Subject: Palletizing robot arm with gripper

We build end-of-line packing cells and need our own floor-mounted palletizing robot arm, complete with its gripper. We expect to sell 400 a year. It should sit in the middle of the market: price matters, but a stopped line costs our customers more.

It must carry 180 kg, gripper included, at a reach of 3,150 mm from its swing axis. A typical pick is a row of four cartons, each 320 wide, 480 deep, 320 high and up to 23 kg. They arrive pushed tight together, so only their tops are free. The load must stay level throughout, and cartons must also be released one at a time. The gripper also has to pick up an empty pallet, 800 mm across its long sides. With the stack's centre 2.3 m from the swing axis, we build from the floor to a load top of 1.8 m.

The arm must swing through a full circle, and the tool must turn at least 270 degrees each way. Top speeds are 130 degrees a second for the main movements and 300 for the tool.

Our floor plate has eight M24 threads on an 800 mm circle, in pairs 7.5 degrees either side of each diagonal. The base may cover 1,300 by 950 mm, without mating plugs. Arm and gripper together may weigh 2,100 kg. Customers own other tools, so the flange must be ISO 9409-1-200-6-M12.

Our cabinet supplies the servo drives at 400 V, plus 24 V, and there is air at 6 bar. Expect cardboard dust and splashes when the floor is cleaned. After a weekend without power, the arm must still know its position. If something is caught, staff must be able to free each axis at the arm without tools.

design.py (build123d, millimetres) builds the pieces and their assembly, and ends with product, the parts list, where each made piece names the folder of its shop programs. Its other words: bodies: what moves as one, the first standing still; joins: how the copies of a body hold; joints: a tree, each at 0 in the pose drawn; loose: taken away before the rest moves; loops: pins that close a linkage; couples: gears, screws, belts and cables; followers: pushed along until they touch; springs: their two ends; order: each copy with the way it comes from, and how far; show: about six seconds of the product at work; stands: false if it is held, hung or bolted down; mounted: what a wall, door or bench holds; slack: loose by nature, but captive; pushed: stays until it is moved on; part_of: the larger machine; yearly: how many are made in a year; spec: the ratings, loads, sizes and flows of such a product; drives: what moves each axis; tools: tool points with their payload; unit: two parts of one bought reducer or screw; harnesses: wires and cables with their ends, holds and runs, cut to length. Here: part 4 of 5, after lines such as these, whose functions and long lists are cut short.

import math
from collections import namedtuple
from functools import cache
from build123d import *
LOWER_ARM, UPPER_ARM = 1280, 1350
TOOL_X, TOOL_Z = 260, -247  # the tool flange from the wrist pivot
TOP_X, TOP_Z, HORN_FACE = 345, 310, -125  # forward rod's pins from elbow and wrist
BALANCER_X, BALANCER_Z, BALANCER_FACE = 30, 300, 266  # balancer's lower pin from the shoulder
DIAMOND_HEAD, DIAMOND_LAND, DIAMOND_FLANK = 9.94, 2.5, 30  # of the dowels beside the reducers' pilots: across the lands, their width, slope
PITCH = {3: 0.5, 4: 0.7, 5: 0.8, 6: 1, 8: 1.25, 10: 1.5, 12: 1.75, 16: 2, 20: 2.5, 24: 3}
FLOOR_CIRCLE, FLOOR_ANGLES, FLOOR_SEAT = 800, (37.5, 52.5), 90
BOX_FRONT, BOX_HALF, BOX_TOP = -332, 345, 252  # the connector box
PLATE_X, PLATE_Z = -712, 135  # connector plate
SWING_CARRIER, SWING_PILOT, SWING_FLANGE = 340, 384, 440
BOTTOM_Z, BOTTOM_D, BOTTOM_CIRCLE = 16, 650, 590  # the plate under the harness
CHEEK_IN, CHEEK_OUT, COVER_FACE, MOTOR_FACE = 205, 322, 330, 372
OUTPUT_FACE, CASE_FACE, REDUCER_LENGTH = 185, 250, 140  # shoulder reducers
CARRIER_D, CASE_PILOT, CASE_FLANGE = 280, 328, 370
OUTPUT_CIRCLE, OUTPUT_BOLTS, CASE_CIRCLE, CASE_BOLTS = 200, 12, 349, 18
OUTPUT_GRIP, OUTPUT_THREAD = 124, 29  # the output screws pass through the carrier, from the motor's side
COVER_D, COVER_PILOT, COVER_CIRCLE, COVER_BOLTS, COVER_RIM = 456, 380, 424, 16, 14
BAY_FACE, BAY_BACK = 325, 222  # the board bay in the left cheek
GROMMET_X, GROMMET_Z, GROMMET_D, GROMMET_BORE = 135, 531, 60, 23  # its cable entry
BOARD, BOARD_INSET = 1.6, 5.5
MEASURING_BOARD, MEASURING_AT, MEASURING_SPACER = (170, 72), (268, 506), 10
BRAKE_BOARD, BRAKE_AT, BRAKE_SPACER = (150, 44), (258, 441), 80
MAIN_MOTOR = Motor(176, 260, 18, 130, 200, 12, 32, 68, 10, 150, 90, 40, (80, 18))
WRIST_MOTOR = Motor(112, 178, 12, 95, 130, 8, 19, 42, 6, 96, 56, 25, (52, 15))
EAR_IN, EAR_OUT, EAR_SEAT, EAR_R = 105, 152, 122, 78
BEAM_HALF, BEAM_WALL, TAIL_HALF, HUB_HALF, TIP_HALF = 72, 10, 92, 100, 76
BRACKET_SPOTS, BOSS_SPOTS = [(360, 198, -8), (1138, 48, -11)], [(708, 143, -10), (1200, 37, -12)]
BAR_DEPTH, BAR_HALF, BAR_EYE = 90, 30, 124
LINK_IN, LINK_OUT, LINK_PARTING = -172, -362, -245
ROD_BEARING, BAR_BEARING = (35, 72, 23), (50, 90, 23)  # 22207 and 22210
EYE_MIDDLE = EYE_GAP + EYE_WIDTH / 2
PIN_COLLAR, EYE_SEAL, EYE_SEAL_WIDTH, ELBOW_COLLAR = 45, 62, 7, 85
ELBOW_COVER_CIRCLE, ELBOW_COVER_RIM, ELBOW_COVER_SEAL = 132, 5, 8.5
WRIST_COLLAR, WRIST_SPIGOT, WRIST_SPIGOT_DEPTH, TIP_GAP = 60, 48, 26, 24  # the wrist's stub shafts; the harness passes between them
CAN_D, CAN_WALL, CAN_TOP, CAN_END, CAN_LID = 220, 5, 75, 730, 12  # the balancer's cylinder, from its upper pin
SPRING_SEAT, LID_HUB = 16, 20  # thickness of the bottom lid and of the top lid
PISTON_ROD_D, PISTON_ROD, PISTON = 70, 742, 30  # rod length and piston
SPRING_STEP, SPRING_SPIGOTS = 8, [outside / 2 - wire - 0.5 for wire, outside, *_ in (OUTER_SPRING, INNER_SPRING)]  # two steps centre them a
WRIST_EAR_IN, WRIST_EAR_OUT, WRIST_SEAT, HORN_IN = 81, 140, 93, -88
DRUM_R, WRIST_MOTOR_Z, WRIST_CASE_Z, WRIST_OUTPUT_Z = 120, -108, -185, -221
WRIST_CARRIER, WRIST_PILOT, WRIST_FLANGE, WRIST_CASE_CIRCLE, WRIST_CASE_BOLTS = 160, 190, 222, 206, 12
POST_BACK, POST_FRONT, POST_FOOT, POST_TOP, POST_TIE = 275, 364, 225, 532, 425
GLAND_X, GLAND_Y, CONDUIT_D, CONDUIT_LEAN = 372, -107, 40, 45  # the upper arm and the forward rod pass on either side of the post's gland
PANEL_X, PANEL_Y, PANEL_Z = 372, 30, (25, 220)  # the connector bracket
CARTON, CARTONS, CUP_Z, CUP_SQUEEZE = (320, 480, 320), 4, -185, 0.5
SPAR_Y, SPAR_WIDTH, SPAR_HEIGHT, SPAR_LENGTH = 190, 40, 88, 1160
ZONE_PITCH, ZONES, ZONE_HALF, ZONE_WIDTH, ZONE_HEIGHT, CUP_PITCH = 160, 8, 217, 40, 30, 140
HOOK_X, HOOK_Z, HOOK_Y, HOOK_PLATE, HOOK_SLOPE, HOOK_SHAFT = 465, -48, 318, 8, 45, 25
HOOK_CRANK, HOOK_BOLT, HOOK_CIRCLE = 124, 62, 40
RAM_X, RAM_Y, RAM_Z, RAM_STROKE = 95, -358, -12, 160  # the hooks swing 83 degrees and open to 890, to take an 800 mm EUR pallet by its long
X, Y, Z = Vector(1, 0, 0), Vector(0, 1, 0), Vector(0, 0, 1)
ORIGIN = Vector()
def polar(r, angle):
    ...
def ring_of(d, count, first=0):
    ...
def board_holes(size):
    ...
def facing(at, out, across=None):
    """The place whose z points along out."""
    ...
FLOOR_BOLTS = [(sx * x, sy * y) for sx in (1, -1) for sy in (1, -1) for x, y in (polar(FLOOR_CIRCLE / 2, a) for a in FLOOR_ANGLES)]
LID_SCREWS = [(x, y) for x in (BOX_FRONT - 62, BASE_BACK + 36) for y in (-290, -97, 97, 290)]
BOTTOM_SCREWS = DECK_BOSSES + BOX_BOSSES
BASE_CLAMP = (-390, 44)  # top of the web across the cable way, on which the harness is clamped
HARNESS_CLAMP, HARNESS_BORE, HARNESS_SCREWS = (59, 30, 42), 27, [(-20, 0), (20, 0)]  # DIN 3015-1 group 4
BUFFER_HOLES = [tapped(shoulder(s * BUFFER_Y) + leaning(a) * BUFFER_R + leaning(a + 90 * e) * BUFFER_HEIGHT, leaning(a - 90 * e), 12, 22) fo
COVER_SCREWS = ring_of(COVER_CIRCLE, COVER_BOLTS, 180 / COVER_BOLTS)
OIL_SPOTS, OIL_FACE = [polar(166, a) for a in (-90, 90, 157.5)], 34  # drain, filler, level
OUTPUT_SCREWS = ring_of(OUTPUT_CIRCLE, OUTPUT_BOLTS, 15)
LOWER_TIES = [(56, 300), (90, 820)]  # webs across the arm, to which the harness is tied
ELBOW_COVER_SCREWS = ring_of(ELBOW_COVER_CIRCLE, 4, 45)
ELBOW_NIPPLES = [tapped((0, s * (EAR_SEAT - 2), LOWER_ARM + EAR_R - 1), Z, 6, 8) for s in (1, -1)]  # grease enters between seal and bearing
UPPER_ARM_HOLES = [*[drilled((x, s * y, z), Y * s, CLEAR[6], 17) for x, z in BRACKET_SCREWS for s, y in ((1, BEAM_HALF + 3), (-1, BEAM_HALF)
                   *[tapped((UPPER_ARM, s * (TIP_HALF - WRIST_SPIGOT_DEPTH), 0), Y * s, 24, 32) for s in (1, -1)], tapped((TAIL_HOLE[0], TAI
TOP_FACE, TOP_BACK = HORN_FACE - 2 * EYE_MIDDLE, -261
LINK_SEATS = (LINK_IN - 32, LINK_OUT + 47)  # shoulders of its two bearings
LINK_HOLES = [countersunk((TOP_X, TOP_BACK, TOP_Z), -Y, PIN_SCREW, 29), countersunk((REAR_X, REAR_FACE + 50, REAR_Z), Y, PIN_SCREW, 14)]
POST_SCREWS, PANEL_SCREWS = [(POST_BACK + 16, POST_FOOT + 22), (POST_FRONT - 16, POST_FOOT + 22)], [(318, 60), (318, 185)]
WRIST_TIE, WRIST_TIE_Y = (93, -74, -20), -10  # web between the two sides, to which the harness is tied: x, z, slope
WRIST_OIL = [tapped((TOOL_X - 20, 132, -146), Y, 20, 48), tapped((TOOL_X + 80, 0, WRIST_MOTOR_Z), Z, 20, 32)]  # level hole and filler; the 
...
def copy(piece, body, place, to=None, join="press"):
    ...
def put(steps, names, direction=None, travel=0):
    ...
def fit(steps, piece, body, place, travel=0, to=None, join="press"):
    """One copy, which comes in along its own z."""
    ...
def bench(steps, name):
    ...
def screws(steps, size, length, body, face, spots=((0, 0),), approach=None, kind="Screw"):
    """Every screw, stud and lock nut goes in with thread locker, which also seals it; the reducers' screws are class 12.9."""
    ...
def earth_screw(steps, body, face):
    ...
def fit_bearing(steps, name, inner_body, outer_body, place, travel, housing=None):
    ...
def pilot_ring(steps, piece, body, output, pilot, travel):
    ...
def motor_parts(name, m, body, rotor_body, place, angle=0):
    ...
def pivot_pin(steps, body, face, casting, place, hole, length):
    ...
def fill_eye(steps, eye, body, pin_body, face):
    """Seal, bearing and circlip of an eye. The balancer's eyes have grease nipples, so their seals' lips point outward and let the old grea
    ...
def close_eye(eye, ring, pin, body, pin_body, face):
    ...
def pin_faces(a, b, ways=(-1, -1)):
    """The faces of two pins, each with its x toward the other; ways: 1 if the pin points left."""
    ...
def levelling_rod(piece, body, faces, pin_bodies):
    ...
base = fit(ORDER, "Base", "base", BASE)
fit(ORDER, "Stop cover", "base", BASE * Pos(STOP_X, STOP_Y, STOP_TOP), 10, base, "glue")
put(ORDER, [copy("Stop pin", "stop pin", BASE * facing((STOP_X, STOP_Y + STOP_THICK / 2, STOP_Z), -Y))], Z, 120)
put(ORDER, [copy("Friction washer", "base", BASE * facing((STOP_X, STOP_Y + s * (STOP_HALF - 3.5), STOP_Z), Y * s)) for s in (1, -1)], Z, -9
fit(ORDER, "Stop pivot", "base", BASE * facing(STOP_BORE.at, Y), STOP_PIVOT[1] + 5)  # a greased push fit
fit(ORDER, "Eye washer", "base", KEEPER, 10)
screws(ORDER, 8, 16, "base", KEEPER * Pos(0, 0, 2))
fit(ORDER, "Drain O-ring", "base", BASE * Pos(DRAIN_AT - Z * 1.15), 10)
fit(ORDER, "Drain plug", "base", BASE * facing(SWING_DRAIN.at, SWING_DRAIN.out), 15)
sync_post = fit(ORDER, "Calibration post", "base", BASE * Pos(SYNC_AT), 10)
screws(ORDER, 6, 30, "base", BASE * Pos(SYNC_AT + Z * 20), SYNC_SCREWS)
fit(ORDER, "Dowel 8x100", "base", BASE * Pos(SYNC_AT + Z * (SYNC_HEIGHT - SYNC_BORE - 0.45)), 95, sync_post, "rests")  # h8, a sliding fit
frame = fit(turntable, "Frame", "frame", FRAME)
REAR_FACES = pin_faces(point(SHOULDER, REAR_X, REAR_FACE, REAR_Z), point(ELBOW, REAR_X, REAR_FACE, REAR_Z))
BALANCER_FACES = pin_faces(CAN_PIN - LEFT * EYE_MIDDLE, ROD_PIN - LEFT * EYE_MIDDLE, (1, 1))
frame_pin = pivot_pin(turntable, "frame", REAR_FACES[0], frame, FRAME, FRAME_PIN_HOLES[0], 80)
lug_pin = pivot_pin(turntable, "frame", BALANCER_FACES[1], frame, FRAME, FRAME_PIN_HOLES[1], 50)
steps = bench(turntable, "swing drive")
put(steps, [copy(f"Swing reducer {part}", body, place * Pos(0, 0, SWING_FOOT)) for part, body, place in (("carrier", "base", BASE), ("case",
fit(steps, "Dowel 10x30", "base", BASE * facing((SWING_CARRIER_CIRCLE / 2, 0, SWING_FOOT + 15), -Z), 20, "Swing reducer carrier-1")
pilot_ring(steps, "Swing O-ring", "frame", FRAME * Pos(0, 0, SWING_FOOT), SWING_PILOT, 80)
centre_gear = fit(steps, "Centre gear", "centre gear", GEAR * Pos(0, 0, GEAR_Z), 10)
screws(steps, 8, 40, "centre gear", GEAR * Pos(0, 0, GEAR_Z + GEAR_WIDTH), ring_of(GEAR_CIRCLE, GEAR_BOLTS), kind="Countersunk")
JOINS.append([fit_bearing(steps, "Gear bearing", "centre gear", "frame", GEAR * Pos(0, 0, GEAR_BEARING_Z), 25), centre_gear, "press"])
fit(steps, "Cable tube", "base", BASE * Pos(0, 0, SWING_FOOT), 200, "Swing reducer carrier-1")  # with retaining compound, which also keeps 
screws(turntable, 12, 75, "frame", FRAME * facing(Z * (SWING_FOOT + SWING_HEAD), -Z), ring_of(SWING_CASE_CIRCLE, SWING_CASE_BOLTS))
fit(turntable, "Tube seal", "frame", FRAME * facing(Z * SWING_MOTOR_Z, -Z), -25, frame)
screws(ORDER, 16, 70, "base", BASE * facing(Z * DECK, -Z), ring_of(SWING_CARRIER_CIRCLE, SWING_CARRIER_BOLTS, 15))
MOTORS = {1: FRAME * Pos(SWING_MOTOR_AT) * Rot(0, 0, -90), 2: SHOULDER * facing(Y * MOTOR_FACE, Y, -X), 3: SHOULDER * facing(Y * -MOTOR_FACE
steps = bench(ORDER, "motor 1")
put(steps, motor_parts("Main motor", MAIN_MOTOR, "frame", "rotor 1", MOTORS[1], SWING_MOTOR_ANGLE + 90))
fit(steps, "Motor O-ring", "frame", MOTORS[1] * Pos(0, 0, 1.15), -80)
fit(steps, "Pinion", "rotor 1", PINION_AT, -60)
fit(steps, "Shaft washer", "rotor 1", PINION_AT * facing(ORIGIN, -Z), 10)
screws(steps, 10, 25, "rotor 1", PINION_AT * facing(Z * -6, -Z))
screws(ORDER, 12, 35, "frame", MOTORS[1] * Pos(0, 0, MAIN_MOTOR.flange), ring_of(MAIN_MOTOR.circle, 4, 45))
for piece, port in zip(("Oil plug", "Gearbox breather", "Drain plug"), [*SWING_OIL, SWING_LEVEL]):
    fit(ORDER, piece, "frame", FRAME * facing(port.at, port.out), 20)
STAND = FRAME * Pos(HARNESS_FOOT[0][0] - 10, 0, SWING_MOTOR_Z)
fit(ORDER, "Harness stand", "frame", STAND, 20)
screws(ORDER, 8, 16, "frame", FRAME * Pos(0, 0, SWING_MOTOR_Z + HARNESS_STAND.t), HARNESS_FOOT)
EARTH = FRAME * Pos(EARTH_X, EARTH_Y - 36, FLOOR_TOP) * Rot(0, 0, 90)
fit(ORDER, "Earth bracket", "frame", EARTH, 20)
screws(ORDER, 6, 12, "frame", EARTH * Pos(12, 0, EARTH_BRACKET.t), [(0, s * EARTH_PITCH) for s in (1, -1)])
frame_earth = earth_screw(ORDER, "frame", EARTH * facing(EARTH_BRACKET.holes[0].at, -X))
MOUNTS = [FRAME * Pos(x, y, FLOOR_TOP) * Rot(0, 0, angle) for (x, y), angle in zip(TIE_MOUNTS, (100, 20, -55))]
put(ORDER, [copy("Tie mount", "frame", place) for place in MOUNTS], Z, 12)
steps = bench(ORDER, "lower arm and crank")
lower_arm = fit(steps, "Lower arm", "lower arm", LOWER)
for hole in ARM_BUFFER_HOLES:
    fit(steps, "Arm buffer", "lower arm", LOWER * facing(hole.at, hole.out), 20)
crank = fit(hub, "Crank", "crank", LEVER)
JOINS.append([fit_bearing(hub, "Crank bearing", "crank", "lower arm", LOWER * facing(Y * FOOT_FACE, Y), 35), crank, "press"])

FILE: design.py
for s, axis, body, place in ((-1, 3, "crank", LEVER), (1, 2, "lower arm", LOWER)):
    side = SHOULDER * facing(ORIGIN, Y * s, X * -s)
    steps = bench(ORDER, f"reducer {axis}")
    _, carrier = put(steps, [copy("Shoulder reducer case", "frame", side * Pos(0, 0, OUTPUT_FACE)), copy("Shoulder reducer carrier", body, place * facing(Y * s * OUTPUT_FACE, Y * s))])
    fit(steps, "Dowel 10x30", body, place * facing((OUTPUT_CIRCLE / 2, s * (OUTPUT_FACE + 15), 0), Y * -s), 20, carrier)
    pilot_ring(steps, "Shoulder O-ring", "frame", side * Pos(0, 0, OUTPUT_FACE), CASE_PILOT, -60)
    put(ORDER, [f"@reducer {axis}"], LEFT, s * 160)
    screws(ORDER, 12, 50, "frame", side * Pos(0, 0, OUTPUT_FACE + SHOULDER_FLANGE[1]), ring_of(CASE_CIRCLE, CASE_BOLTS))
    screws(ORDER, 16, 150, body, place * facing(Y * s * (OUTPUT_FACE + OUTPUT_GRIP), Y * s), OUTPUT_SCREWS)  # the carrier's face is bedded in flange sealant
    cover = side * Pos(0, 0, COVER_FACE)
    steps = bench(ORDER, f"cover {axis}")
    fit(steps, "Shoulder cover", "frame", cover)
    fit(steps, "Cover O-ring", "frame", cover * Pos(0, 0, 1.15), -12)
    put(ORDER, [f"@cover {axis}"], LEFT, s * 20)
    screws(ORDER, 8, 30, "frame", cover * Pos(0, 0, COVER_RIM), COVER_SCREWS)
    for piece, (u, v) in zip(("Drain coupling", "Oil plug", "Oil plug"), OIL_SPOTS):
        fit(ORDER, piece, "frame", cover * Pos(u, v, OIL_FACE), 20)
    steps = bench(ORDER, f"motor {axis}")
    put(steps, motor_parts("Main motor", MAIN_MOTOR, "frame", f"rotor {axis}", MOTORS[axis]))
    fit(steps, "Motor O-ring", "frame", MOTORS[axis] * Pos(0, 0, 1.15), -80)
    fit(steps, "Shoulder input gear", f"rotor {axis}", MOTORS[axis], -60)
    screws(steps, 10, 50, f"rotor {axis}", MOTORS[axis] * facing(Z * (-MAIN_MOTOR.reach - 34), -Z))
    put(ORDER, [f"@motor {axis}"], LEFT, s * 120)
    screws(ORDER, 12, 35, "frame", MOTORS[axis] * Pos(0, 0, MAIN_MOTOR.flange), ring_of(MAIN_MOTOR.circle, 4, 45))
for hole in BUFFER_HOLES:
    fit(ORDER, "Buffer", "frame", FRAME * facing(hole.at, hole.out), 19)

# upper arm and elbow
steps = bench(ORDER, "upper arm")
upper_arm = fit(steps, "Upper arm", "upper arm", UPPER)
BRACKETS = [UPPER * facing((x, BEAM_HALF - BEAM_WALL, z), -Y, Vector(*polar(1, slope - 90)).rotate(Axis.X, 90)) * Pos(-31, 0) for x, z, slope in BRACKET_SPOTS]
for place, (x, z, slope), opening in zip(BRACKETS, BRACKET_SPOTS, (180, 1198)):
    steps.append({"put": [copy("Harness bracket", "upper arm", place)], "path": [way(UPPER, opening - x, -24, -10), way(UPPER, 0, 0, -230)]})
    screws(steps, 6, 20, "upper arm", place * facing((31, 0, -BEAM_WALL - 3), -Z), [(-20, 0), (20, 0)])
put(ORDER, ["@upper arm"], way(LOWER, Z), 200)
right_shaft, left_shaft = [fit(ORDER, piece, "upper arm", UPPER * facing(ORIGIN, Y * s), 220) for piece, s in (("Right elbow shaft", -1), ("Left elbow shaft", 1))]
for s, shaft in ((-1, right_shaft), (1, left_shaft)):
    side = UPPER * facing(ORIGIN, Y * s)
    fit(ORDER, "Elbow seal", "lower arm", side * Pos(0, 0, EAR_IN + 4), 250, lower_arm)
    JOINS.append([fit_bearing(ORDER, "Elbow bearing", "upper arm", "lower arm", side * Pos(0, 0, EAR_SEAT), 240, lower_arm), shaft, "press"])
    fit(ORDER, "Lock nut KM14", "upper arm", side * Pos(0, 0, ELBOW_NUT), 210)
    cover = LOWER * facing((0, s * EAR_OUT, LOWER_ARM), Y * s)
    steps = bench(ORDER, f"cover of {shaft}")
    fit(steps, "Elbow cover seal", "lower arm", cover * Pos(0, 0, ELBOW_COVER_SEAL), -25, fit(steps, "Elbow cover", "lower arm", cover))  # its lip points outward and lets the old grease out
    put(ORDER, [f"@cover of {shaft}"], LEFT, s * 210)  # on flange sealant
    screws(ORDER, 5, 16, "lower arm", cover * Pos(0, 0, ELBOW_COVER_RIM), ELBOW_COVER_SCREWS)
for hole in ELBOW_NIPPLES:
    fit(ORDER, "Grease nipple", "lower arm", LOWER * Pos(hole.at), 8)

# parallel bar
steps = bench(ORDER, "parallel bar")
bar = fit(steps, "Parallel bar", "bar", BAR)
BAR_ENDS = [(BAR * facing(Z * z, Y), body, casting) for z, body, casting in ((0, "crank", crank), (LOWER_ARM, "upper arm", upper_arm))]
rings = []
for place, body, _ in BAR_ENDS:
    rings.append(fit_bearing(steps, "Bar bearing", body, "bar", place * Pos(0, 0, -BAR_BEARING[2] / 2), 50))
    for side in (place, place * Rot(180, 0, 0)):
        fit(steps, "Bar circlip", "bar", side * Pos(0, 0, BAR_BEARING[2] / 2 + 0.05), 25)
        fit(steps, "Bar seal", "bar", side * facing(Z * BAR_HALF, -Z), -14, bar)
put(ORDER, ["@parallel bar"], way(LEVER, X), -160)
for (place, body, casting), ring in zip(BAR_ENDS, rings):
    JOINS.append([ring, fit(ORDER, "Bar pin", body, place, 155, casting), "press"])
    back = place * Pos(0, 0, -BAR_BEARING[2] / 2 - 58)
    fit(ORDER, "Bar sleeve", body, back, -85)
    screws(ORDER, 12, 30, body, back * Rot(180, 0, 0))

# wrist and axis 4
steps = bench(ORDER, "wrist")
wrist = fit(steps, "Wrist housing", "wrist", WRIST)
OUTPUT = WRIST * Pos(TOOL_X, 0, WRIST_OUTPUT_Z)
reducer = bench(steps, "reducer 4")
put(reducer, [copy("Wrist reducer case", "wrist", OUTPUT), copy("Wrist reducer carrier", "tool", TOOL * Pos(0, 0, DISC_HEIGHT))])
pilot_ring(reducer, "Drum O-ring", "wrist", OUTPUT, WRIST_PILOT, 45)
put(steps, ["@reducer 4"], Z, -60)
screws(steps, 8, 35, "wrist", OUTPUT * facing(Z * WRIST_FLANGE_FACES[0], -Z), ring_of(WRIST_CASE_CIRCLE, WRIST_CASE_BOLTS))
fit(steps, "Dowel 10x30", "tool", TOOL * facing((*DISC_DOWEL, DISC_HEIGHT + 15), -Z), 20, "Wrist reducer carrier-1")
tool_disc = fit(steps, "Tool disc", "tool", TOOL, -25)
screws(steps, 10, 25, "tool", TOOL * facing(Z * DISC_SEAT, -Z), DISC_SCREWS)
fit(steps, "Oil plug", "tool", TOOL * facing(Z * DISC_HEIGHT, -Z), 45)
HORN = WRIST * facing(Y * HORN_IN, Y, -X)
FORWARD_FACES = pin_faces(point(ELBOW, TOP_X, TOP_FACE, TOP_Z), point(WRIST, TOP_X, HORN_FACE, TOP_Z), (1, -1))
HORN_WASHER = HORN * Pos(-TOP_X, TOP_Z)
fit(steps, "Pin washer", "wrist", HORN_WASHER, 10)
horn_pin = pivot_pin(steps, "wrist", FORWARD_FACES[1], wrist, HORN_WASHER, PIN_WASHER_HOLES[0], 35)
mast = bench(steps, "post")
post = fit(mast, "Post", "wrist", WRIST * facing(Y * (HORN_IN + POST.t), -Y))
fit(mast, "Post head", "wrist", WRIST * Pos(0, 0, POST_TOP), 10, post, "weld")  # MIG fillet
POST_GLAND = WRIST * Pos(GLAND_X, GLAND_Y, POST_TOP + POST_HEAD.t)
fit(mast, "Conduit elbow", "wrist", POST_GLAND, 20)
fit(mast, "Gland nut", "wrist", POST_GLAND * facing(Z * -POST_HEAD.t, -Z), 12)
put(steps, ["@post"], LEFT, 20)
screws(steps, 8, 20, "wrist", HORN * Pos(0, 0, POST.t), [(-x, z) for x, z in POST_SCREWS], kind="Buttonhead")  # the upper arm passes over their heads
put(steps, [copy("Connector bracket", "wrist", WRIST * facing((PANEL_START, HORN_IN, PANEL_MIDDLE), Y))], way(WRIST, X), 120)
screws(steps, 8, 16, "wrist", HORN * Pos(0, 0, PANEL.t), [(-x, z) for x, z in PANEL_SCREWS])
PANEL_FACE = WRIST * facing(Y * PANEL_Y, -Y)
for piece, (u, v) in zip(("Air coupling", "Air coupling", "Connection box"), [*COUPLINGS, BOX_AT]):
    fit(steps, piece, "wrist", PANEL_FACE * Pos(u, v), 35)
    fit(steps, "Panel nut", "wrist", PANEL_FACE * facing((u, v, -PANEL.t), -Z), 30)
motor = bench(steps, "motor 4")
put(motor, motor_parts("Wrist motor", WRIST_MOTOR, "wrist", "rotor 4", MOTORS[4]))
fit(motor, "Wrist O-ring", "wrist", MOTORS[4] * Pos(0, 0, 1.15), -50)
fit(motor, "Wrist input gear", "rotor 4", MOTORS[4], -35)
screws(motor, 6, 45, "rotor 4", MOTORS[4] * facing(Z * (-WRIST_MOTOR.reach - 34), -Z))
steps.append({"put": ["@motor 4"], "path": [Z * 170, LEFT * 300]})
screws(steps, 8, 25, "wrist", MOTORS[4] * Pos(0, 0, WRIST_MOTOR.flange), ring_of(WRIST_MOTOR.circle, 4, 45), (200, LEFT * 300))
for port in WRIST_OIL:
    fit(steps, "Oil plug", "wrist", WRIST * facing(port.at, port.out), 20)
put(ORDER, ["@wrist"], way(UPPER, X), 150)
for s in (1, -1):
    side = WRIST * facing(ORIGIN, Y * s)
    wrist_shaft = fit(ORDER, "Wrist shaft", "upper arm", side, 125)  # screwed in until its collar bears
    fit(ORDER, "Wrist seal", "wrist", side * Pos(0, 0, WRIST_EAR_IN + 1), 65, wrist)
    JOINS.append([fit_bearing(ORDER, "Wrist bearing", "upper arm", "wrist", side * Pos(0, 0, WRIST_SEAT), 55, wrist), wrist_shaft, "press"])
    fit(ORDER, "Lock nut KM10", "upper arm", side * Pos(0, 0, WRIST_NUT), 35)
    fit(ORDER, "Pivot cap", "wrist", side * Pos(0, 0, WRIST_EAR_OUT - 9), 14, wrist)

# levelling rods and triangular link
eyes, rings = levelling_rod("Forward rod", "forward rod", FORWARD_FACES, ("link", "wrist"))
put(ORDER, ["@forward rod"], LEFT, -60)
steps = bench(ORDER, "link")
link = fit(steps, "Triangular link", "link", ELBOW)
for y, s in zip(LINK_SEATS, (1, -1)):
    JOINS.append([fit_bearing(steps, "Wrist bearing", "upper arm", "link", ELBOW * facing(Y * y, Y * s), 55, link), right_shaft, "press"])
fit(steps, "Link seal", "link", ELBOW * facing(Y * (LINK_IN - 1), -Y), -14, link)
top_pin = pivot_pin(steps, "link", FORWARD_FACES[0], link, ELBOW, LINK_HOLES[0], 50)
corner_pin = pivot_pin(steps, "link", REAR_FACES[1], link, ELBOW, LINK_HOLES[1], 35)
put(ORDER, ["@link"], LEFT, -200)
fit(ORDER, "Lock nut KM10", "upper arm", ELBOW * facing(Y * -LINK_NUT, -Y), 35)
fit(ORDER, "Pivot cap", "link", ELBOW * facing(Y * (LINK_OUT + 9), -Y), 14, link)
for parts in zip(eyes, rings, (top_pin, horn_pin), ["forward rod"] * 2, ("link", "wrist"), FORWARD_FACES):
    close_eye(*parts)
eyes, rings = levelling_rod("Rear rod", "rear rod", REAR_FACES, ("frame", "link"))
put(ORDER, ["@rear rod"], LEFT, -60)
for parts in zip(eyes, rings, (frame_pin, corner_pin), ["rear rod"] * 2, ("frame", "link"), REAR_FACES):
    close_eye(*parts)

# balancer: the piston presses both springs against the bottom lid; the lids are MIG welded under a press, and the greased unit is changed as a whole
steps = bench(ORDER, "balancer")
tube = fit(steps, "Balancer tube", "balancer", CAN * Pos(0, 0, CAN_TOP + CAN_LID))
CAN_FOOT = CAN * facing(Z * CAN_END, -Z)
bottom_lid = fit(steps, "Bottom lid", "balancer", CAN_FOOT, -45, tube, "weld")
SPRING_ENDS = {"Outer spring": (SPRING_FROM, SPRING_TO), "Inner spring": (SPRING_FROM + SPRING_STEP, SPRING_TO - SPRING_STEP)}
for piece, (start, _) in SPRING_ENDS.items():
    fit(steps, piece, "balancer", CAN * Pos(0, 0, start), -640)
plunger = bench(steps, "plunger")
fit(plunger, "Piston rod", "piston", CAN * Pos(0, 0, ROD_END - PISTON_ROD))
fit(plunger, "Piston", "piston", CAN * Pos(0, 0, SPRING_FROM - PISTON), -10)
plunger.append({"put": [copy("Guide strip", "piston", CAN * Pos(0, 0, SPRING_FROM - PISTON))], "in_place": "wound"})
screws(plunger, 20, 50, "piston", CAN * facing(Z * (SPRING_FROM - PISTON), -Z))
put(steps, ["@plunger"], way(CAN, Z), -850)
head = bench(steps, "balancer head")
eyes = [fit(head, "Balancer eye", "balancer", BALANCER_FACES[0] * Pos(0, 0, EYE_MIDDLE))]
fit(head, "Top lid", "balancer", CAN * Pos(0, 0, CAN_TOP), 10, tube, "weld")
screws(head, 20, 40, "balancer", CAN * Pos(0, 0, CAN_TOP + LID_HUB))
put(steps, ["@balancer head"], way(CAN, Z), -40)
fit(steps, "Guide bush", "balancer", CAN_FOOT, -240, bottom_lid)
fit(steps, "Breather", "balancer", CAN_FOOT * facing(LID_BREATHER[0].at, -Z), 10)
fit(steps, "Grease nipple", "balancer", CAN * Pos(0, 0, CAN_TOP) * facing(LID_NIPPLE[0].at, -Z), 8)
fit(steps, "Stud M20x45", "piston", CAN * Pos(0, 0, ROD_END + 20), 30)
eyes += put(steps, [copy("Balancer eye", "piston", BALANCER_FACES[1] * Pos(0, 0, EYE_MIDDLE))], way(CAN, Z), 24)
rings = [fill_eye(steps, *parts) for parts in zip(eyes, ("balancer", "piston"), ("upper arm", "frame"), BALANCER_FACES)]
put(ORDER, ["@balancer"], LEFT, 60)  # jacked out to the distance of its pins, as it is again before it comes off
for parts in zip(eyes, rings, (left_shaft, lug_pin), ("balancer", "piston"), ("upper arm", "frame"), BALANCER_FACES):
    close_eye(*parts)
screws(ORDER, 12, 12, "balancer", CAN * facing(Z * CAN_TOP, -Z), [(h.at.X, h.at.Y) for h in JACK_HOLES], kind="Setscrew")  # they plug the holes once the jack screws are out

# boards in the left cheek
BAY = FRAME * facing(ORIGIN, Y, -X)
grommet = fit(ORDER, "Bay grommet", "frame", BAY * Pos(-GROMMET_X, GROMMET_Z, BAY_BACK), 130, frame)
BOARDS = {}
for piece, size, at, height in (("Measuring board", MEASURING_BOARD, (-MEASURING_AT[0], MEASURING_AT[1]), MEASURING_SPACER), ("Brake board", BRAKE_BOARD, GUARD_AT, BRAKE_SPACER)):
    put(ORDER, [copy(f"Spacer M4x{height}", "frame", BAY * Pos(at[0] + u, at[1] + v, BAY_BACK)) for u, v in board_holes(size)], LEFT, 115)
    BOARDS[piece] = BAY * Pos(*at, BAY_BACK + height)
    fit(ORDER, piece, "frame", BOARDS[piece], 100)
    screws(ORDER, 4, 8, "frame", BOARDS[piece] * Pos(0, 0, BOARD), board_holes(size))

# the clamps at both ends of the harness's twist; they are tightened with axis 1 at zero
LOWER_CLAMP, UPPER_CLAMP = BASE * facing((BASE_CLAMP[0], 0, BASE_CLAMP[1]), Z, -Y), STAND * on_last_leg(HARNESS_STAND, STAND_CLAMP) * facing(Z * -HARNESS_CLAMP[2], Z, -Y)
lower_clamp, = put(ORDER, [copy("Harness clamp", "base", LOWER_CLAMP)], way(BASE, X), -120)
screws(ORDER, 6, 55, "base", LOWER_CLAMP * Pos(0, 0, HARNESS_CLAMP[2]), HARNESS_SCREWS)
upper_clamp, = put(ORDER, [copy("Harness clamp", "frame", UPPER_CLAMP)], LEFT, -70)
screws(ORDER, 6, 55, "frame", UPPER_CLAMP * Pos(0, 0, HARNESS_CLAMP[2] + HARNESS_STAND.t), HARNESS_SCREWS)
for u, v in HARNESS_SCREWS:
    fit(ORDER, "Nut M6", "frame", UPPER_CLAMP * facing((u, v, 0), -Z), 11)

# connector plate at the back of the base
PLATE = BASE * facing((PLATE_X - SQUEEZED, 0, PLATE_Z), -X, -Y)
steps = bench(ORDER, "connector plate")
fit(steps, "Connector plate", "base", PLATE)
fit(steps, "Power socket", "base", PLATE * Pos(POWER_SOCKET_Y, 0, CONNECTOR_PLATE.t), 20)
screws(steps, 4, 10, "base", PLATE * Pos(0, 0, CONNECTOR_PLATE.t + 4), POWER_SCREWS)
base_earth = earth_screw(steps, "base", PLATE * facing((*EARTH_STUD, 0), -Z))
for piece, spots in (("Signal socket", ROUND_SOCKETS), ("Air coupling", AIR_INLETS)):
    for u, v in spots:
        fit(steps, piece, "base", PLATE * Pos(u, v, CONNECTOR_PLATE.t), 25)
        fit(steps, "Panel nut", "base", PLATE * facing((u, v, 0), -Z), 20)
fit(ORDER, "Plate gasket", "base", PLATE * Pos(0, 0, -GASKET), 30)
put(ORDER, ["@connector plate"], way(PLATE, Z), 50)
screws(ORDER, 6, 16, "base", PLATE * Pos(0, 0, CONNECTOR_PLATE.t), [hole[1:] for hole in PLATE_HOLES])

# gripper
fit(ORDER, "Dowel 12x30", "tool", TOOL * Pos(*TOOL_DOWEL, -15), -20, tool_disc)
fit(ORDER, "Adapter plate", "tool", TOOL * Pos(0, 0, SPAR_TOP), -20)
screws(ORDER, 12, 35, "tool", TOOL * facing(Z * SPAR_TOP, -Z), TOOL_SCREWS)
TOOL_MOUNT = TOOL * Pos(*ADAPTER_MOUNT) * Rot(0, 0, 45)
tool_mount = fit(ORDER, "Tie mount", "tool", TOOL_MOUNT, 12)
steps = bench(ORDER, "gripper")
spars = [copy("Spar", "tool", TOOL * facing((0, s * SPAR_Y, SPAR_TOP), X, Y)) for s in (-1, 1)]
put(steps, spars[:1])
put(steps, [copy("Zone bar", "tool", TOOL * facing((x, 0, ZONE_TOP), -Y)) for x in ZONE_X], Z, -10)
put(steps, spars[1:], Z, 10)
UNDERSIDE = TOOL * Pos(0, 0, ZONE_TOP - ZONE_HEIGHT)
screws(steps, 6, 40, "tool", UNDERSIDE * Rot(180, 0, 0), [(x + u, s * SPAR_Y) for x in ZONE_X for u in (-ZONE_SCREW, ZONE_SCREW) for s in (1, -1)])
put(steps, [copy("Suction cup", "tool", UNDERSIDE * Pos(x, k * CUP_PITCH)) for x in ZONE_X for k in (-1, 0, 1)], Z, -12)
FITTINGS = [TOOL * Pos(x, ZONE_FITTING, ZONE_TOP) * Rot(0, 0, angle) for x, angle in zip(ZONE_X, (25, -25, 25, -25, 0, -50, -130, 180))]
put(steps, [copy("Elbow fitting", "tool", place) for place in FITTINGS], Z, 12)
for s in (1, -1):
    put(steps, [copy("Side rail", "tool", TOOL * facing((0, s * (ZONE_HALF + RAIL_LIP + 7.5), RAIL_TOP - SIDE_RAIL.t), Z, Y * -s))], way(TOOL, Y), s * 10)
    screws(steps, 10, 16, "tool", TOOL * facing((0, s * (ZONE_HALF + SIDE_RAIL.t), ZONE_TOP - ZONE_HEIGHT / 2), Y * s), [(x, 0) for x in ZONE_X])  # with sealant: they also plug the bars
SPAR_MOUNT = TOOL * Pos(SPAR_TIE, -SPAR_Y, SPAR_TOP) * Rot(0, 0, -90)
spar_mount = fit(steps, "Tie mount", "tool", SPAR_MOUNT, 12)
fit(steps, "Valve plate", "tool", TOOL * Pos(0, 0, SPAR_TOP), 10)
screws(steps, 6, 16, "tool", TOOL * Pos(0, 0, SPAR_TOP + VALVE_PLATE.t), [(x, s * SPAR_Y) for x in VALVE_PLATE_SCREWS for s in (1, -1)])
VALVES = TOOL * Pos(VALVE_X, VALVE_Y, SPAR_TOP + VALVE_PLATE.t)
fit(steps, "Valve block", "tool", VALVES, 10)
screws(steps, 6, 16, "tool", VALVES * Pos(0, 0, 8), VALVE_SCREWS)
FILTER = TOOL * Pos(sum(FILTER_SCREWS) / 2, -SPAR_Y - SPAR_WIDTH / 2, SIDE_SCREW_Z)
put(steps, [copy("Filter regulator", "tool", FILTER)], way(TOOL, Y), -10)
screws(steps, 6, 16, "tool", FILTER * facing(Y * -4, -Y), [(-15, 0), (15, 0)])
SENSOR = TOOL * facing((SENSOR_X, SPAR_Y - SPAR_WIDTH / 2, SENSOR_Z), -Y)
fit(steps, "Carton sensor", "tool", SENSOR, 10)

put(steps, [copy("Cylinder block", "tool", TOOL * facing((0, -SPAR_Y - SPAR_WIDTH / 2, BLOCK_TOP), X, Y))], way(TOOL, Y), -10)
HOOKS, RAMS = {}, {}
for s, end in ((1, "front"), (-1, "rear")):
    hook, axle = f"{end} hooks", TOOL * facing((s * HOOK_X, 0, HOOK_Z), Y * -s, X * s)
    lug = TOOL * facing((s * RAM_X, -HOOK_Y, RAM_Z), -Y)
    fit(steps, "Cylinder lug", "tool", lug * Pos(0, 0, -HOOK_PLATE), 10)
    screws(steps, 8, 120, "tool", lug, [(u, SIDE_SCREW_Z - RAM_Z) for u in (-14, 14)])
    for e, spar in zip((s, -s), spars):
        fit(steps, "Hook bush", "tool", axle * facing(Z * e * (SPAR_Y + SPAR_WIDTH / 2), Z * e), 32, spar)
    shaft = fit(steps, "Hook shaft", hook, axle, s * 560)
    for e in (s, -s):
        outside = axle * facing(Z * e * HOOK_SHAFT_HALF, Z * e)
        hub = outside * Pos(0, 0, -HOOK_PLATE - HUB_LENGTH)
        fit(steps, "Hook hub", hook, hub, 115)
        fit(steps, "Dowel 8x40", hook, hub * facing((0, -20 * e, HUB_PIN), Y * e), 45, shaft)
        lever, = put(steps, [copy("Hook lever", hook, axle * Pos(0, 0, e * (HOOK_Y + HOOK_PLATE / 2) - HOOK_PLATE / 2))], way(outside, Z), 12)
        screws(steps, 5, 16, hook, outside, ring_of(HOOK_CIRCLE + 5, 4))
        put(steps, [copy("Hook pad", hook, axle * Pos(0, 0, e * (HOOK_SHAFT_HALF + HOOK_PAD.t / 2) - HOOK_PAD.t / 2))], way(outside, Z), 10)
        screws(steps, 5, 12, hook, outside * Pos(0, 0, HOOK_PAD.t), [(u, e * v) for u, v in PAD_SCREWS])
        arm = outside * Rot(0, 0, e * HOOK_SLOPE)
        fit(steps, "Drive arm", hook, arm * Pos(0, 0, -2 * HOOK_PLATE), -10)
        fit(steps, "Dowel 8x16", hook, arm * Pos(HOOK_BOLT - 20, 0, -2 * HOOK_PLATE), 20, lever)
        fit(steps, "Large washer", hook, arm * Pos(HOOK_BOLT, 0), 10)
        screws(steps, 8, 20, hook, arm * Pos(HOOK_BOLT, 0, 3))
        if e == s:
            crank_pin = arm * Pos(HOOK_CRANK, 0, -HOOK_PLATE)
    heading = Vector(s * (RAM_PIN[0] - RAM_X), 0, RAM_PIN[1] - RAM_Z).normalized()
    HOOKS[end], RAMS[end] = axle, TOOL * facing((s * RAM_X, RAM_Y, RAM_Z), heading, heading.cross(Y) * s)
    for body, face in (("tool", lug), (hook, crank_pin)):
        fit(steps, "Eye sleeve", body, face, 10)
    put(steps, [copy("Hook cylinder", f"{end} cylinder", RAMS[end]), copy("Hook cylinder rod", f"{end} cylinder rod", RAMS[end])], way(TOOL, Y), -25)
    for body, face in (("tool", lug), (hook, crank_pin)):
        fit(steps, "Eye washer", body, face * Pos(0, 0, EYE_SLEEVE_LENGTH), 10)
        screws(steps, 8, 60, body, face * Pos(0, 0, EYE_SLEEVE_LENGTH + 2))
CLAMP_Y = -SPAR_Y - SPAR_WIDTH / 2 - BLOCK_DEPTH / 2
CLAMP_AT = TOOL * facing((CLAMP_FOOT[1] + 10, CLAMP_Y, BLOCK_TOP), Z, -X)
fit(steps, "Conduit bracket", "tool", CLAMP_AT, 10)
screws(steps, 8, 20, "tool", TOOL * Pos(0, CLAMP_Y, BLOCK_TOP + CONDUIT_BRACKET.t), [(x, 0) for x in CLAMP_FOOT])
TOOL_CLAMP = CLAMP_AT * on_last_leg(CONDUIT_BRACKET, CLAMP_REACH) * Pos(0, 0, CONDUIT_BRACKET.t)
CONDUIT_BALL = facing(point(TOOL_CLAMP, Z * BALL_Z), way(TOOL, 0.35, -0.57, 1))  # it leans outward with the loop, clear of the wrist
put(steps, [copy("Conduit clamp", "tool", TOOL_CLAMP), copy("Conduit ball", "conduit ball", CONDUIT_BALL * Pos(0, 0, -BALL_Z))], Z, 20)
screws(steps, 5, 25, "tool", TOOL_CLAMP * Pos(0, 0, CLAMP_HEIGHT), CLAMP_SCREWS)
put(ORDER, ["@gripper"], Z, -100)
screws(ORDER, 10, 35, "tool", TOOL, [(x, s * SPAR_Y) for x in ADAPTER_SCREWS for s in (1, -1)], (38, way(TOOL, -800, 0, 0)))

# covers, once the harness is in
fit(ORDER, "Bottom plate", "base", BASE * facing(Z * BOTTOM_Z, -Z), 25)
screws(ORDER, 6, 12, "base", BASE * facing(Z * (BOTTOM_Z - BOTTOM_PLATE.t), -Z), BOTTOM_SCREWS)
fit(ORDER, "Lid gasket", "base", BASE * Pos(0, 0, BOX_TOP), 15)
fit(ORDER, "Base lid", "base", BASE * Pos(0, 0, BOX_TOP + SQUEEZED), 15)
screws(ORDER, 6, 16, "base", BASE * Pos(0, 0, BOX_TOP + SQUEEZED + BASE_LID.t), LID_SCREWS)
BAY_OUTSIDE = BAY * Pos(0, 0, BAY_FACE + SQUEEZED + BAY_LID.t)
fit(ORDER, "Bay gasket", "frame", BAY * Pos(0, 0, BAY_FACE), 15)
fit(ORDER, "Bay lid", "frame", BAY * Pos(0, 0, BAY_FACE + SQUEEZED), 15)
screws(ORDER, 6, 16, "frame", BAY_OUTSIDE, [hole[1:] for hole in BAY_HOLES])
fit(ORDER, "Hatch gasket", "frame", BAY_OUTSIDE, 10)
fit(ORDER, "Battery hatch", "frame", BAY_OUTSIDE * Pos(0, 0, SQUEEZED), 10)
screws(ORDER, 5, 10, "frame", BAY_OUTSIDE * Pos(0, 0, SQUEEZED + BATTERY_HATCH.t), HATCH_SCREWS)
fit(ORDER, "Guard gasket", "frame", BAY_OUTSIDE * Pos(*GUARD_AT), 10)
GUARD = BAY_OUTSIDE * Pos(*GUARD_AT, SQUEEZED)
guard = fit(ORDER, "Button guard", "frame", GUARD, 10)
screws(ORDER, 5, 10, "frame", GUARD * Pos(0, 0, GUARD_FLOOR), [(s * GUARD_SCREW, 0) for s in (1, -1)])
flap = fit(ORDER, "Guard flap", "guard flap", GUARD, 15)
flap_pins = [fit(ORDER, "Hinge pin", "frame", GUARD * facing(hole.at, -hole.out), -22, guard) for hole in HINGE_HOLES]
fit(ORDER, "Bay vent", "frame", BAY_OUTSIDE * Pos(*BAY_VENT), 10)
for x, y in FLOOR_BOLTS:
    fit(ORDER, "Washer M24", "base", BASE * Pos(x, y, FLOOR_SEAT), 60)
    fit(ORDER, "Floor bolt", "base", BASE * Pos(x, y, FLOOR_SEAT + 4), 150)
LOAD = {f"carton {k + 1}": TOOL * Pos(CARTON[0] * (k - (CARTONS - 1) / 2), 0, CUP_Z + CUP_SQUEEZE) for k in range(CARTONS)}  # they stick to the cups by vacuum
put(ORDER, [copy("Carton", body, place) for body, place in LOAD.items()], Z, -20)


# ---------------------------------------------------------------- list of pieces
PIECES = {}
WHITE = "#ececea paint"


def made(material, finish, *names):
    for name in names:
        PIECES[name] = {"folder": name.lower().replace(" ", "_"), "material": material, "finish": finish}


def bought(name, what, material, finish, grams, threads=(), **more):
    PIECES[name] = {"bought": what, "material": material, "finish": finish, "grams": grams, "threads": list(threads), **more}


def thread(male, d, pitch, z0, z1):
    return {"male": male, "d": d, "pitch": pitch, "from": [0, 0, z0], "to": [0, 0, z1]}


def threads_of(holes):
    return [{"male": False, "d": h.tap, "pitch": PITCH[h.tap], "from": h.at, "to": h.at - h.out * h.thread} for h in holes if h.tap]


made("ductile iron", WHITE, "Base", "Frame", "Lower arm", "Crank", "Parallel bar", "Upper arm")  # EN-GJS-500-7
made("aluminium A356", WHITE, "Shoulder cover", "Triangular link", "Wrist housing")
made("cast steel", WHITE, "Rod eye", "Balancer eye")
made("structural steel S355", WHITE, "Rear rod", "Forward rod", "Balancer tube", "Top lid", "Bottom lid")
made("alloy steel 42CrMo4", "steel", "Pivot pin", "Left elbow shaft", "Right elbow shaft", "Wrist shaft", "Bar pin", "Bar sleeve", "Centre gear", "Pinion")
made("steel C45", "steel", "Cable tube", "Shaft washer", "Piston")
made("steel C45", WHITE, "Calibration post", "Pin washer")
made("aluminium 6061-T6", WHITE, "Elbow cover", "Balancer cap")
made("steel C45", "chrome", "Piston rod")
made("steel C45", "blackened steel", "Tool disc", "Hook shaft", "Eye sleeve")
made("phosphor bronze", "bronze", "Guide bush")
made("spring steel", "blackened steel", "Outer spring", "Inner spring")
made("mild steel S235", WHITE, "Base lid", "Bay lid", "Battery hatch")
made("structural steel S355", "#8f9aa3 paint", "Stop pin")
made("structural steel S355", "#66686c paint", "Post", "Post head")
made("mild steel S235", "#66686c paint", "Connector bracket")
made("structural steel S355", "black paint", "Conduit bracket")
made("mild steel S235", "zinc steel", "Bottom plate", "Connector plate", "Earth bracket", "Harness stand", "Harness bracket", "Drive arm", "Cylinder lug", "Hook pad")
made("aluminium 6061-T6", "aluminium", "Adapter plate", "Valve plate", "Hook lever", "Hook hub", "Cylinder block")
made("aluminium 6063-T6", "aluminium", "Zone bar")
made("aluminium 6063-T6", "black anodised", "Spar")
made("aluminium 5052-H32", "aluminium", "Side rail")
made("rubber NBR", "black rubber", "Plate gasket", "Lid gasket", "Bay gasket", "Hatch gasket", "Guard gasket", "Stop cover")
made("PA12", "black plastic", "Button guard", "Guard flap")
made("FR4", "green plastic", "Measuring board", "Brake board")
PIN_THREAD, ELBOW_THREAD = (35, 1.5, PIN_NUT - 1, PIN_NUT + 10), (70, 2, ELBOW_NUT - 1, ELBOW_END)
TURNED_THREADS = {"Pivot pin": [PIN_THREAD], "Left elbow shaft": [(24, 3, -18, -54), ELBOW_THREAD, (35, 1.5, BALANCER_FACE + PIN_THREAD[2], BALANCER_FACE + PIN_THREAD[3])],
                  "Right elbow shaft": [ELBOW_THREAD, (50, 1.5, LINK_NUT - 1, LINK_NUT + 14)], "Wrist shaft": [(24, 3, WRIST_THREAD[1] - 3.5, WRIST_THREAD[0]), (50, 1.5, WRIST_NUT - 1, WRIST_NUT + 13)]}
for name, cuts in TURNED_THREADS.items():
    PIECES[name]["threads"] = [thread(True, *one) for one in cuts]
PIECES["Right elbow shaft"]["threads"] += threads_of(RIGHT_SHAFT_HOLES)
PIECES["Pivot pin"]["threads"] += threads_of(PIVOT_PIN_HOLES)
PIECES["Upper arm"]["threads"] = threads_of(UPPER_ARM_HOLES)

for name, what, m, grams in (("Main motor", "AC servo motor 400 V 20 A, 30 N m, 90 N m peak, 5.5 kW continuous, 4000 rpm top speed, with resolver, thermistor and 24 V brake 60 N m", MAIN_MOTOR, (7000, 9000, 2800, 200, 700, 370, 6200)),
                             ("Wrist motor", "AC servo motor 400 V 6 A, 8 N m, 24 N m peak, 2 kW continuous, 4500 rpm top speed, with resolver, thermistor and 24 V brake 12 N m", WRIST_MOTOR, (2000, 2600, 800, 150, 200, 130, 1700))):
    for (part, material, finish), mass in zip((("case", "aluminium", WHITE), ("stator", "steel", "copper"), ("brake", "steel", "blackened steel"), ("resolver", "steel", "brass"),
                                               ("lid", "aluminium", WHITE), ("bearing", "steel", "steel"), ("rotor", "steel", "steel")), grams):
        bought(f"{name} {part}", what, material, finish, mass, threads_of(motor_shaft_hole(m)) if part == "rotor" else ())
SWING_REDUCER, SHOULDER_REDUCER, WRIST_REDUCER = "hollow cycloidal reducer RV-320C, 35.61:1", "cycloidal reducer RV-450E with through-bolt output, 171:1", "cycloidal reducer RV-80E, 81:1"
bought("Swing reducer carrier", SWING_REDUCER, "steel", "blackened steel", 44000, threads_of(SWING_CARRIER_HOLES))
bought("Swing reducer case", SWING_REDUCER, "steel", WHITE, 35000)
bought("Swing reducer input", SWING_REDUCER, "steel", "steel", 8500, threads_of(SWING_INPUT_HOLES))
bought("Shoulder reducer carrier", SHOULDER_REDUCER, "steel", "steel", 44000, threads_of(SHOULDER_CARRIER_HOLES))
bought("Shoulder reducer case", SHOULDER_REDUCER, "steel", WHITE, 22000)
bought("Shoulder input gear", SHOULDER_REDUCER, "steel", "steel", 600)
bought("Wrist reducer carrier", WRIST_REDUCER, "steel", "steel", 8500, threads_of(WRIST_CARRIER_HOLES))
bought("Wrist reducer case", WRIST_REDUCER, "steel", WHITE, 4500)
bought("Wrist input gear", WRIST_REDUCER, "steel", "steel", 150)
for name, what, grams in (("Eye bearing", "spherical roller bearing 22207 E", 440), ("Bar bearing", "spherical roller bearing 22210 E", 620), ("Elbow bearing", "taper roller bearing 32014 X", 840),
                          ("Wrist bearing", "taper roller bearing 32010 X", 380), ("Crank bearing", "sealed ball bearing 61848 C4", 4500), ("Gear bearing", "sealed ball bearing 61828 C3", 850)):
    for ring in ("inner", "outer"):
        bought(f"{name} {ring} ring", what, "bearing steel 100Cr6", "steel", grams / 2)
SEALS = {"Eye seal": (PIN_COLLAR, EYE_SEAL, EYE_SEAL_WIDTH), "Bar seal": (60, 90, 8), "Elbow seal": (85, 100, 9), "Elbow cover seal": (60, 80, 8), "Wrist seal": (WRIST_COLLAR, 72, 8), "Link seal": (60, 80, 8), "Tube seal": (120, 150, 12)}
for name, sizes in SEALS.items():
    bought(name, "shaft seal DIN 3760 {}x{}x{}".format(*sizes), "rubber NBR", "black rubber", sizes[1] // 3)
LOCK_NUTS = {"Lock nut KM7": (35, 52, 8), "Lock nut KM10": (50, 70, 11), "Lock nut KM14": (70, 92, 12)}
for name, (d, _, width) in LOCK_NUTS.items():
    bought(name, f"lock nut DIN 981 {name[9:]}", "steel", "steel", d * width // 4, [thread(False, d, 2 if d > 50 else 1.5, 0, width)])
bought("Eye circlip", "circlip DIN 472 72x2.5", "spring steel", "blackened steel", 18, flexible=True)
bought("Bar circlip", "circlip DIN 472 90x3", "spring steel", "blackened steel", 32, flexible=True)
bought("Eye cap", "sealing cap VK 72x9", "rubber NBR", WHITE, 35)
bought("Pivot cap", "sealing cap VK 80x10", "rubber NBR", WHITE, 45)
bought("Guide strip", "piston guide band 15x1.5", "PTFE", "brown plastic", 35, flexible=True)
bought("Oil plug", "screw plug M20 with sealing ring", "steel", WHITE, 55, [thread(True, 20, 2.5, 0, -16)])
bought("Drain coupling", "oil drain coupling M20 with dust cap", "steel", "#1f2f66 plastic", 260, [thread(True, 20, 2.5, 0, -16)])
bought("Gearbox breather", "gearbox breather plug M20 with splash baffle and filter", "brass", "brass", 95, [thread(True, 20, 2.5, 0, -16)])
bought("Drain plug", "taper screw plug DIN 906 M16, magnetic", "steel", WHITE, 14, [thread(True, 16, 2, 0, -12)])
bought("Grease nipple", "grease nipple DIN 71412 A M6", "steel", "zinc steel", 3, [thread(True, 6, 1, 0, -5)])
bought("Breather", "sintered breather filter M8", "brass", "brass", 8, [thread(True, 8, 1.25, 0, -7)])
bought("Bay vent", "pressure equalising plug M12", "PA6", "#ececea plastic", 4, [thread(True, 12, 1.75, 0, -6)])
bought("Buffer", "polyurethane stop buffer 60x25, 95 Shore A, on a steel plate with M12 stud", "TPU", "black rubber", 160, [thread(True, 12, 1.75, 0, -18)])
bought("Arm buffer", "cellular polyurethane stop buffer 100x50, on a steel plate with M12 stud", "TPU", "black rubber", 450, [thread(True, 12, 1.75, 0, -18)])
for height in (MEASURING_SPACER, BRAKE_SPACER):
    bought(f"Spacer M4x{height}", f"hexagon spacer M4x{height}, male and female", "brass", "brass", height / 3, [thread(True, 4, 0.7, 0, -8), thread(False, 4, 0.7, height, height - 7)])
bought("Tie mount", "cable tie mount with M6 stud", "PA6", "black plastic", 4, [thread(True, 6, 1, 0, -8)])
bought("Harness clamp", "split clamp DIN 3015-1 group 4 with rubber insert", "PP", "black plastic", 50)
bought("Power socket", "heavy-duty panel socket 24 B, modular, 24 poles 500 V, 40 A on the motor poles", "aluminium", "grey paint", 320)
bought("Signal socket", "M17 panel feed-through, 8 poles, with a codable socket on each side", "brass", "nickel", 70, [thread(True, 20, 1.5, 0, -20)])
bought("Air coupling", "bulkhead push-in coupling 12 mm", "brass", "brass", 80, [thread(True, 20, 1.5, 0, -20)])
bought("Connection box", "junction box with two M17 sockets, 4 poles, wired pin to pin", "aluminium", "#77787c paint", 330, [thread(True, 20, 1.5, 0, -30)])
bought("Panel nut", "panel nut M20x1.5", "brass", "nickel", 14, [thread(False, 20, 1.5, 0, 6)])
for name, grams in (("Conduit clamp", 45), ("Conduit ball", 25)):
    bought(name, "ball-joint clamp for 40 mm conduit", "PA6", "black plastic", grams)
bought("Conduit elbow", "conduit gland M40x1.5 with strain relief, 30 degree elbow", "PA6", "black plastic", 70, [thread(True, 40, 1.5, 0, -14)])
bought("Bay grommet", "split cable grommet for a 60 mm hole", "rubber EPDM", "black rubber", 70)
bought("Gland nut", "gland nut M40x1.5", "PA6", "black plastic", 8, [thread(False, 40, 1.5, 0, 6)])
bought("Suction cup", "bellows suction cup 75 mm, 37 high free and 19 folded, on a 28 mm fitting with M10 stem", "rubber NBR", "black rubber", 85, [thread(True, 10, 1.5, 0, 8)])  # cups and elbows go in with thread sealant
bought("Elbow fitting", "push-in swivel elbow M10, 8 mm", "brass", "nickel", 22, [thread(True, 10, 1.5, 0, -8)])
bought("Valve block", "valve terminal 24 V 12 W with eight ejectors, vacuum switches and two 5/2 valves", "aluminium", "#34373c plastic", 2600)
bought("Filter regulator", "air filter regulator G3/8 with bracket", "aluminium", "aluminium", 520)
bought("Carton sensor", "photoelectric sensor 24 V with M12 socket", "ABS", "#d22a22 plastic", 50, [thread(True, 10, 1.5, 0, -8)])
bought("Hook bush", "flanged plain bush 25x28x30", "acetal (POM)", "grey plastic", 6)
bought("Hook cylinder", "compact air cylinder ISO 21287 40x160 with M12 rod end, swivel flange and rod eye", "aluminium", "aluminium", 1150)
bought("Hook cylinder rod", "compact air cylinder ISO 21287 40x160 with M12 rod end, swivel flange and rod eye", "steel", "chrome", 620)
bought("Earth lock washer", "serrated lock washer DIN 6798 A M6", "spring steel", "zinc steel", 0.4)
bought("Friction washer", "rubber washer 19.5x34x4", "rubber NBR", "black rubber", 2)
bought("Stop pivot", "hardened dowel pin 20 h6 x 120 with M10 pulling thread, as ISO 8735", "steel", "steel", 285, threads_of(PULL_THREAD))
bought("Dowel 10x30", f"hardened diamond locating pin, 30 long, shank 10 p6, head {DIAMOND_HEAD} with {DIAMOND_LAND} lands", "steel", "steel", 15)
bought("Floor bolt", "foundation bolt M24x140, class 8.8", "steel", "blackened steel", 420, [thread(True, 24, PITCH[24], -80, -FLOOR_SEAT - 4)], hosted=True)  # goes into the cell's floor plate
bought("Hinge pin", "slotted spring pin ISO 8752 3x20", "stainless steel 304", "steel", 0.7)  # 3.4 across before it is driven in
bought("Large washer", "washer 8.4x40x3", "steel", "zinc steel", 28)
bought("Eye washer", "washer ISO 7093 M8", "steel", "zinc steel", 6)
bought("Carton", "carton 320x480x320", "card", "#c9a584 paint", 550, prop=True)
O_RINGS = {"Motor O-ring": (138, 3), "Wrist O-ring": (103, 3), "Cover O-ring": (389, 3), "Drain O-ring": (14, 3),
           **{f"{name} O-ring": (pilot - 2 * PILOT_GROOVE, PILOT_CORD) for name, pilot in (("Swing", SWING_PILOT), ("Shoulder", CASE_PILOT), ("Drum", WRIST_PILOT))}}

for name in PLACES:
    kind, _, size = name.partition(" ")
    if name in O_RINGS:
        PIECES[name] = {"bought": "ORING {}x{}".format(*O_RINGS[name])}
    elif name not in PIECES and kind in ("Screw", "Buttonhead", "Countersunk", "Dowel", "Stud", "Setscrew", "Nut", "Washer"):
        PIECES[name] = {"bought": {"Screw": "ISO4762", "Buttonhead": "ISO7380", "Countersunk": "ISO10642", "Dowel": "ISO2338", "Stud": "ROD", "Setscrew": "ISO4026", "Nut": "ISO4032", "Washer": "ISO7089"}[kind] + " " + size}
        if kind == "Screw":
            PIECES[name]["finish"] = WHITE if size in ("M8x30", "M12x35") else "zinc steel"  # those of covers and motors are painted over


# ---------------------------------------------------------------- wiring
# All supplies come from the controller's cabinet and are fused there; its stop circuit cuts the drives and drops the brakes:
#   400 V three-phase, 20 A (axis 4: 6 A), one servo drive an axis: power socket, loose cores through axis 1, then one screened hybrid cable to each motor's M23 plug
#   RELEASE and +24V_PB, 24 V 3.5 A: power socket, brake board, one pair in each motor's hybrid cable
#   +24V, 0.3 A, with RS-422 and the thermistor loop: first signal socket, measuring board, one screened cable to each resolver's M12 plug
#   24V_TOOL, 24 V 1 A, with CAN: second signal socket, connection box on the wrist, valve block, which feeds and reads the carton sensor
#   air, 6 bar: two hoses, one through the filter regulator to the ejectors, one to the valves of the hook cylinders
# Axis 1 twists the 0.47 m that lie along it by 180 degrees each way, 380 a metre. Nothing is jacketed together there but the two thin signal cables, which bear 390 and 420; the motors' single cores bear 1100.
# They lie in a loose tinned copper braid, which carries the hybrid cables' screens on to the connector plate.
LINK_NETS = ("+24V", "GND", "TX_P", "TX_N", "RX_P", "RX_N", "PTC1", "PTC5")
BRAKE_NETS = (*["GND"] * 6, "RELEASE", "BRAKE1", "BRAKE2", "BRAKE3", "BRAKE4", "+24V_PB")
TOOL_NETS = ("24V_TOOL", "0V_TOOL", "CAN_H", "CAN_L")
COLOURS = ("white", "brown", "green", "yellow", "grey", "pink", "blue", "red")  # DIN 47100
MOTOR_COPIES = {1: "Main motor case-1", 2: "Main motor case-3", 3: "Main motor case-2", 4: "Wrist motor case-1"}
MOTOR_PINS, MOTOR_COLOURS = (1, 2, 6, 3, 4, 5), ("brown", "black", "grey", "green-yellow", "white 0.5 mm2", "blue 0.5 mm2")
MOTOR_CORES = {1: (4, 20, 12), 2: (4, 20, 12), 3: (4, 20, 12), 4: (1.5, 6, 9)}  # mm2, amps, and the hybrid cable's diameter
CAN_PINS, SENSOR_PINS = (2, 3, 4, 5), (1, 4, 3)  # CiA 303-1, with the screen on pin 1; IEC 60947-5-2


def motor_nets(axis):
    return f"U{axis}", f"V{axis}", f"W{axis}", "PE", f"BRAKE{axis}", "GND"


def resolver_nets(axis):
    return f"EXC{axis}", "GND", f"SIN{axis}", "REF", f"COS{axis}", "REF", f"PTC{axis}", f"PTC{axis + 1}"


def terminal(on, by, place, at, out, **more):
    return {"on": on, "by": by, "at": point(place, at), "out": way(place, out), **{key: way(place, v) if isinstance(v, Vector) else v for key, v in more.items()}}


def hold(place, at, along, **more):
    return {"at": point(place, at), "along": way(place, along).normalized(), **more}


def jacket_end(body, place, at, along):
    return hold(place, at, along, by="strip", body=body)


def led(place, *points):
    return [point(place, p) for p in points]


def cable(kind, start, end, nets, pins, amps, colours=COLOURS):
    return {"kind": kind, "from": start, "to": end, "cores": [[net, str(a), str(b), colour, amps * (net != "PE")] for net, (a, b), colour in zip(nets, pins, colours)]}


def in_turn(count, first=1):
    return [(first + k, 1 + k) for k in range(count)]


def hose(d, start, end):
    return {"kind": "blue PU air hose", "d": d, "from": start, "to": end}


def single(name, start, end, length, points, line):
    return {"name": name, "after": "@gripper", "ends": {"a": start, "b": end}, "runs": [["a", length, *led(TOOL, *points), "b"]], "cables": [line]}


# Free lengths of the runs
LENGTHS = {"power": 365, "link": 285, "user": 300, "inlet 1": 370, "inlet 2": 395, "plate earth": 505, "axis 1": 1110, "frame earth": 300, "bay": 315, "J1": 200, "J2": 195, "J3": 195, "brakes": 175,
           "floor 1": 600, "motor 1": 260, "resolver 1": 310, "floor 2": 365, "motor 2": 635, "resolver 2": 670, "floor 3": 290, "motor 3": 650, "resolver 3": 675,
           "axis 2": 795, "lower arm": 485, "elbow": 930, "upper arm": 820, "wrist": 337, "motor 4": 255, "resolver 4": 285, "outlet 1": 490, "outlet 2": 500, "box": 435,
           "air 1": 350, "air 2": 305, "tool box": 260, "horn": 285, "post": 155, "conduit": 1760, "filter": 450, "plate": 305, "hook air": 260, "bus": 495, "Ejector air": 470, "Sensor lead": 220}
VACUUM_LENGTHS, HOOK_AIR_LENGTHS = (1105, 965, 820, 675, 460, 460, 430, 470), ((1045,), (1050,), (378, 238), (388, 283))  # they arch no higher than the wrist lets them pass
ARM_HARNESS = {
    "name": "Arm", "after": "@connector plate",
    "ends": {
        "power": terminal("Power socket-1", "screw", PLATE, (POWER_SOCKET_Y, 0, CONNECTOR_PLATE.t - 18), -Z, row=X, pitch=4.5),
        **{name: terminal(f"Signal socket-{k}", "M17 8", PLATE, (*spot, CONNECTOR_PLATE.t - 20), -Z, row=X, keyed=f"insert coding {k}") for k, (name, spot) in enumerate(zip(("link", "user"), ROUND_SOCKETS), 1)},
        **{f"inlet {k}": terminal(f"Air coupling-{k + 2}", "fitting", PLATE, (*spot, CONNECTOR_PLATE.t - 20), -Z) for k, spot in enumerate(AIR_INLETS, 1)},
        "plate earth": terminal(base_earth, "ring M6", PLATE, (*EARTH_STUD, 0), Y, row=-Z),
        "frame earth": terminal(frame_earth, "ring M6", EARTH, EARTH_BRACKET.holes[0].at, Y, row=-X),
        **{f"{kind} {k}": terminal(MOTOR_COPIES[k], plug, place, at, -Y, row=X, **({"exit": -Z} if k in (1, 4) else {}))
           for k, place in MOTORS.items() for kind, plug, at in zip(("motor", "resolver"), ("M23 6", "M12 8"), motor_sockets(WRIST_MOTOR if k == 4 else MAIN_MOTOR))},
        **{ref: {"board": "Measuring board-1", "ref": ref} for ref in ("J1", "J2", "J3")}, "brakes": {"board": "Brake board-1", "ref": "J1"},
        **{f"outlet {k}": terminal(f"Air coupling-{k}", "fitting", PANEL_FACE, (*spot, 24), Z) for k, spot in enumerate(COUPLINGS, 1)},
        "jacket 1": jacket_end("frame", MOUNTS[0], (-40, 0, 20), X), "jacket 2": jacket_end("frame", MOUNTS[0], (-70, 0, 20), X), "jacket 3": jacket_end("frame", MOUNTS[2], (-40, 0, 20), X),
        "jacket 4": jacket_end("lower arm", LOWER, (LOWER_TIES[0][0] - 22, 0, LOWER_TIES[0][1] + 50), Z),
        "box": terminal("Connection box-1", "M17 4", PANEL_FACE, (BOX_AT[0] - 22, BOX_AT[1] - 50, 24), -Y, row=X)},
    "holds": {
        "base": hold(LOWER_CLAMP, Z * HARNESS_CLAMP[2] / 2, Y, by=lower_clamp),
        "stand": hold(UPPER_CLAMP, Z * HARNESS_CLAMP[2] / 2, Y, by=upper_clamp),
        "bay": hold(FRAME, (GROMMET_X, BAY_BACK - 5, GROMMET_Z), Y, by=grommet),
        **{f"floor {k}": hold(place, (0, 0, 20), X, tie=f"Tie mount-{k}") for k, place in enumerate(MOUNTS, 1)},
        **{f"lower {k}": hold(LOWER, (x - 22, 0, z), Z, tie="Lower arm-1") for k, (x, z) in enumerate(LOWER_TIES, 1)},
        **{f"upper {k}": hold(place, (56, 0, 58), Y, tie=f"Harness bracket-{k}") for k, place in enumerate(BRACKETS, 1)},
        "wrist": hold(WRIST * Pos(WRIST_TIE[0], WRIST_TIE_Y, WRIST_TIE[1]) * Rot(0, -WRIST_TIE[2], 0), Z * 23, X, tie="Wrist housing-1")},
